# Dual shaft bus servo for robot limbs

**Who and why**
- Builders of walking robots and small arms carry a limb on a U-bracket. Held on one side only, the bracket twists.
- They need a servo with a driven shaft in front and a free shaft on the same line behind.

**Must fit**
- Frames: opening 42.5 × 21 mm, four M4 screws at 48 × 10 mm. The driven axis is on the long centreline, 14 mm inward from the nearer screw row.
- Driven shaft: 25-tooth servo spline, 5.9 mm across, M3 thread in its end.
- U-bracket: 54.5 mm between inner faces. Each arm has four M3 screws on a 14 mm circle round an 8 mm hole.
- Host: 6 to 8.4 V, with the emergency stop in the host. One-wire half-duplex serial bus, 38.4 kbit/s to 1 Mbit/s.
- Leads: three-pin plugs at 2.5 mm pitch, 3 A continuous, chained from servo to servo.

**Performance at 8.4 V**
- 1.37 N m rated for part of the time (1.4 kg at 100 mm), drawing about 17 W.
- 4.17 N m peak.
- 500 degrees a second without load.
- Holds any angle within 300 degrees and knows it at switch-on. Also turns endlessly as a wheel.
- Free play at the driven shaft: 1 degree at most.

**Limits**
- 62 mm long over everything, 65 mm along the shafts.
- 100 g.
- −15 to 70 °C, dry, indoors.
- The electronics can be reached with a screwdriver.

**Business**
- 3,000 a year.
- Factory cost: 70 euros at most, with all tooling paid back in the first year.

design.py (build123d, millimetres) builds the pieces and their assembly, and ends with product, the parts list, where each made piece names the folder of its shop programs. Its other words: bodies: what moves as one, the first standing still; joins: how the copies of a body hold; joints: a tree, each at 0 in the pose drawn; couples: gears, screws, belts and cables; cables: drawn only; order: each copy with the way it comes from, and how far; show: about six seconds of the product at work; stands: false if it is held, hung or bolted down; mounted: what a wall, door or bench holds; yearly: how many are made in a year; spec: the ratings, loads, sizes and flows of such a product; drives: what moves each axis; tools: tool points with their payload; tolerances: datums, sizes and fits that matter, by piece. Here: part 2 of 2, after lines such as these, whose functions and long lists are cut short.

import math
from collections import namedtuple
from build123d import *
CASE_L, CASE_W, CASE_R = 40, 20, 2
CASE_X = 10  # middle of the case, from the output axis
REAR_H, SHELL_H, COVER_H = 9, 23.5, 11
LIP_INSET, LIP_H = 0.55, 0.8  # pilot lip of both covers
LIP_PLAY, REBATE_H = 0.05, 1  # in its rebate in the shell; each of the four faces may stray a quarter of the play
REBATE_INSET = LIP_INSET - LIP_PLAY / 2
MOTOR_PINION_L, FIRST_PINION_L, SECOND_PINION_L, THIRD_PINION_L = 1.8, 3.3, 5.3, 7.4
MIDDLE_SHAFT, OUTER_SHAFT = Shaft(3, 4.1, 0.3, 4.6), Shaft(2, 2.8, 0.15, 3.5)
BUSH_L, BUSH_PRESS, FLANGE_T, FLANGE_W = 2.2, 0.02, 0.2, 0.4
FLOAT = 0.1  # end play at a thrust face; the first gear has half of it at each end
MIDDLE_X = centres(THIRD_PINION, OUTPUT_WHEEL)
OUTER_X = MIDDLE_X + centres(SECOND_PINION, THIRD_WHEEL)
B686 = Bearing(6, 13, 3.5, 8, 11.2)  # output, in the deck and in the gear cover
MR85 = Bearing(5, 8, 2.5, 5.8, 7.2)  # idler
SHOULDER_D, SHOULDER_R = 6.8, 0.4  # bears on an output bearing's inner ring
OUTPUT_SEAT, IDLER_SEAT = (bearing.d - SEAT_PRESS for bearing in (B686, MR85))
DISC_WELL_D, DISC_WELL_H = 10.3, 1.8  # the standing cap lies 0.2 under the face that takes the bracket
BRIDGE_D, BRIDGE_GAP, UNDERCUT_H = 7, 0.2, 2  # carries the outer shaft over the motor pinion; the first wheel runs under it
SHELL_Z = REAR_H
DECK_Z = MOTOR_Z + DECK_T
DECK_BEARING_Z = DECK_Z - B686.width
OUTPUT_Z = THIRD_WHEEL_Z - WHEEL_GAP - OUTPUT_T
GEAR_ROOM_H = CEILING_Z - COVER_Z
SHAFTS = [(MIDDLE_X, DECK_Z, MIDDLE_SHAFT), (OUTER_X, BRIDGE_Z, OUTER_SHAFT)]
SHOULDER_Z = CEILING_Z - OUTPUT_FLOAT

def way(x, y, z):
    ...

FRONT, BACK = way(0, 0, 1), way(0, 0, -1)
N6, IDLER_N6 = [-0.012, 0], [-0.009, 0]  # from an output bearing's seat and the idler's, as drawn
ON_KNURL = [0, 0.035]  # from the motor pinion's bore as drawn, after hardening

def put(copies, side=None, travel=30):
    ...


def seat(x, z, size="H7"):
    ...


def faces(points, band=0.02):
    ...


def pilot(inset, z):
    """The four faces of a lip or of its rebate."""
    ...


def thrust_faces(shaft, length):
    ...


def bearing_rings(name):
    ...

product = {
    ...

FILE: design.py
    "order": [
        put(["Middle shell-1"]),
        put(["Middle bush-1", "Outer bush-1"], FRONT),
        put(bearing_rings("Deck"), FRONT),
        {"group": "motor", "steps": [put(["Motor can-1", "Motor rotor-1"]), put(["Motor pinion-1"], FRONT)]},
        put(["@motor"], BACK),
        put(["Motor screw-1", "Motor screw-2"], FRONT),
        {"group": "first gear", "steps": [put(["First pinion-1"]), put(["First wheel-1"], BACK)]},
        {"put": ["@first gear"], "path": [way(-BRIDGE_D / 3, 0, 0), way(0, 0, 30)]},  # slid home under the bridge, whose hollow centres it for the third gear's shaft
        {"group": "second gear", "steps": [put(["Second pinion-1"]), put(["Second wheel-1"], BACK)]},
        put(["@second gear"], FRONT),
        put(["Output gear-1"], FRONT),
        {"group": "third gear", "steps": [put(["Third pinion-1"]), put(["Third wheel-1"], FRONT)]},
        put(["@third gear"], FRONT),
        {"group": "gear cover", "steps": [put(["Gear cover-1"]), put(["Middle bush-2", "Outer bush-2"], BACK), put(bearing_rings("Output"), BACK)]},
        put(["@gear cover"], FRONT),  # over greased teeth and journals
        put(["Potentiometer-1", "Potentiometer spindle-1"], BACK, 40),  # centres itself in the slot before its screws are tightened
        put(["Potentiometer screw-1", "Potentiometer screw-2"], BACK),
        # The sensor plug hangs on the potentiometer's wires, and is pushed in while the board is held beside the shell
        {"group": "board", "steps": [put(["Control board-1"]), put(["Bus socket-1", "Bus socket-2", "Sensor socket-1"], FRONT), put(["Sensor plug-1"], FRONT)]},
        put(["@board"], BACK),
        put(["Board screw-1", "Board screw-2"], BACK),  # the motor's terminals are soldered last, so that they carry no strain
        {"group": "rear cover", "steps": [put(["Rear cover-1"]), put(["Insulating sheet-1"], FRONT)]},
        put(["@rear cover"], BACK),
        put([f"Case screw-{n}" for n in (1, 2, 3, 4)], BACK, 45),
        {"group": "idler", "steps": [put(["Idler disc-1"]), put(bearing_rings("Idler"), BACK)]},
        put(["@idler"], BACK),
        put(["Idler cap-1"], BACK),
        put(["Idler screw-1"], BACK),
        put(["Horn-1"], FRONT),
        put(["Horn screw-1"], FRONT),
    ],
    "show": [{"move": {"output": angle, "idler": angle}, "seconds": seconds} for angle, seconds in ((150, 1.2), (-150, 1.8), (0, 1), (360, 2))],
    # Each pilot is cut in one set-up with the seats that it aligns. The faces that set the end play leave 0.04 of it at the worst.
    "tolerances": {
        "Middle shell": {"general": "ISO 2768-fH", "datums": [[CASE_X, CASE_W / 2 - REBATE_INSET / 2, SHELL_H], [OUTPUT_SEAT / 2, 0, DECK_Z - 1 - SHELL_Z]],
                         "features": [seat(0, DECK_Z - SHELL_Z - 1, N6), *[seat(x, top - SHELL_Z - 1) for x, top, shaft in SHAFTS], *pilot(REBATE_INSET, SHELL_H - REBATE_H / 2), *pilot(REBATE_INSET, REBATE_H / 2),
                                      *faces([(0, (B686.d + B686.outer) / 4, DECK_BEARING_Z - SHELL_Z), *[(x, shaft.seat / 2 + 1, top - SHELL_Z) for x, top, shaft in SHAFTS]])]},
        "Gear cover": {"general": "ISO 2768-fH", "datums": [[CASE_X, CASE_W / 2 - LIP_INSET / 2, 0], [OUTPUT_SEAT / 2, 0, GEAR_ROOM_H + 1]],
                       "features": [seat(0, GEAR_ROOM_H + 1, N6), *[seat(x, GEAR_ROOM_H + 1) for x, top, shaft in SHAFTS], *pilot(LIP_INSET, -LIP_H / 2),
                                    *faces([(0, (B686.d + B686.outer) / 4, GEAR_ROOM_H + B686.width), ((MIDDLE_X + OUTER_X) / 2, 0, GEAR_ROOM_H)])]},
        "Rear cover": {"general": "ISO 2768-fH", "datums": [[2 * CASE_X, CASE_W / 2 - LIP_INSET / 2, REAR_H]], "features": pilot(LIP_INSET, REAR_H + LIP_H / 2)},
        "Output gear": {"general": "ISO 2768-fH", "features": faces([(0, SHOULDER_D / 2 - FLOAT, z - OUTPUT_Z) for z in (DECK_Z, SHOULDER_Z)])},
        "Idler disc": {"general": "ISO 2768-fH", "features": [{"at": [0, 0, DISC_WELL_H + MR85.width / 2], "size": IDLER_N6}]},
        "Motor pinion": {"general": "ISO 2768-fH", "features": [{"at": [0, 0, MOTOR_PINION_L / 2], "size": ON_KNURL}]},
        "First pinion": {"general": "ISO 2768-fH", "features": faces([(MIDDLE_SHAFT.d / 2 + FLANGE_W, 0, z) for z in (0, FIRST_PINION_L)])},
        "Second pinion": {"general": "ISO 2768-fH", "features": thrust_faces(OUTER_SHAFT, SECOND_PINION_L)},
        "Third pinion": {"general": "ISO 2768-fH", "features": thrust_faces(MIDDLE_SHAFT, THIRD_PINION_L)},
        **{f"{place} bush": {"general": "ISO 2768-fH", "datums": [[(shaft.seat + FLANGE_W) / 2, 0, 0]],
                             "features": [*faces([(shaft.seat / 2, 0, FLANGE_T)]), {"at": [(shaft.seat + BUSH_PRESS) / 2, 0, -BUSH_L / 2], "size": [0, BUSH_PRESS / 2]}]}
           for place, shaft in (("Middle", MIDDLE_SHAFT), ("Outer", OUTER_SHAFT))},
    },
    "stands": False,
    "mounted": ["Gear cover-1"],  # bolted down by its ears
    # The watts are those at rated torque, the rpm the motor's without load.
    "spec": {"grams": 78, "volts": 8.4, "watts": 17, "celsius": [-15, 70], "rpm": 18200,
             "loads": [{"joint": "output", "newton_metres": 4.17}]},
}
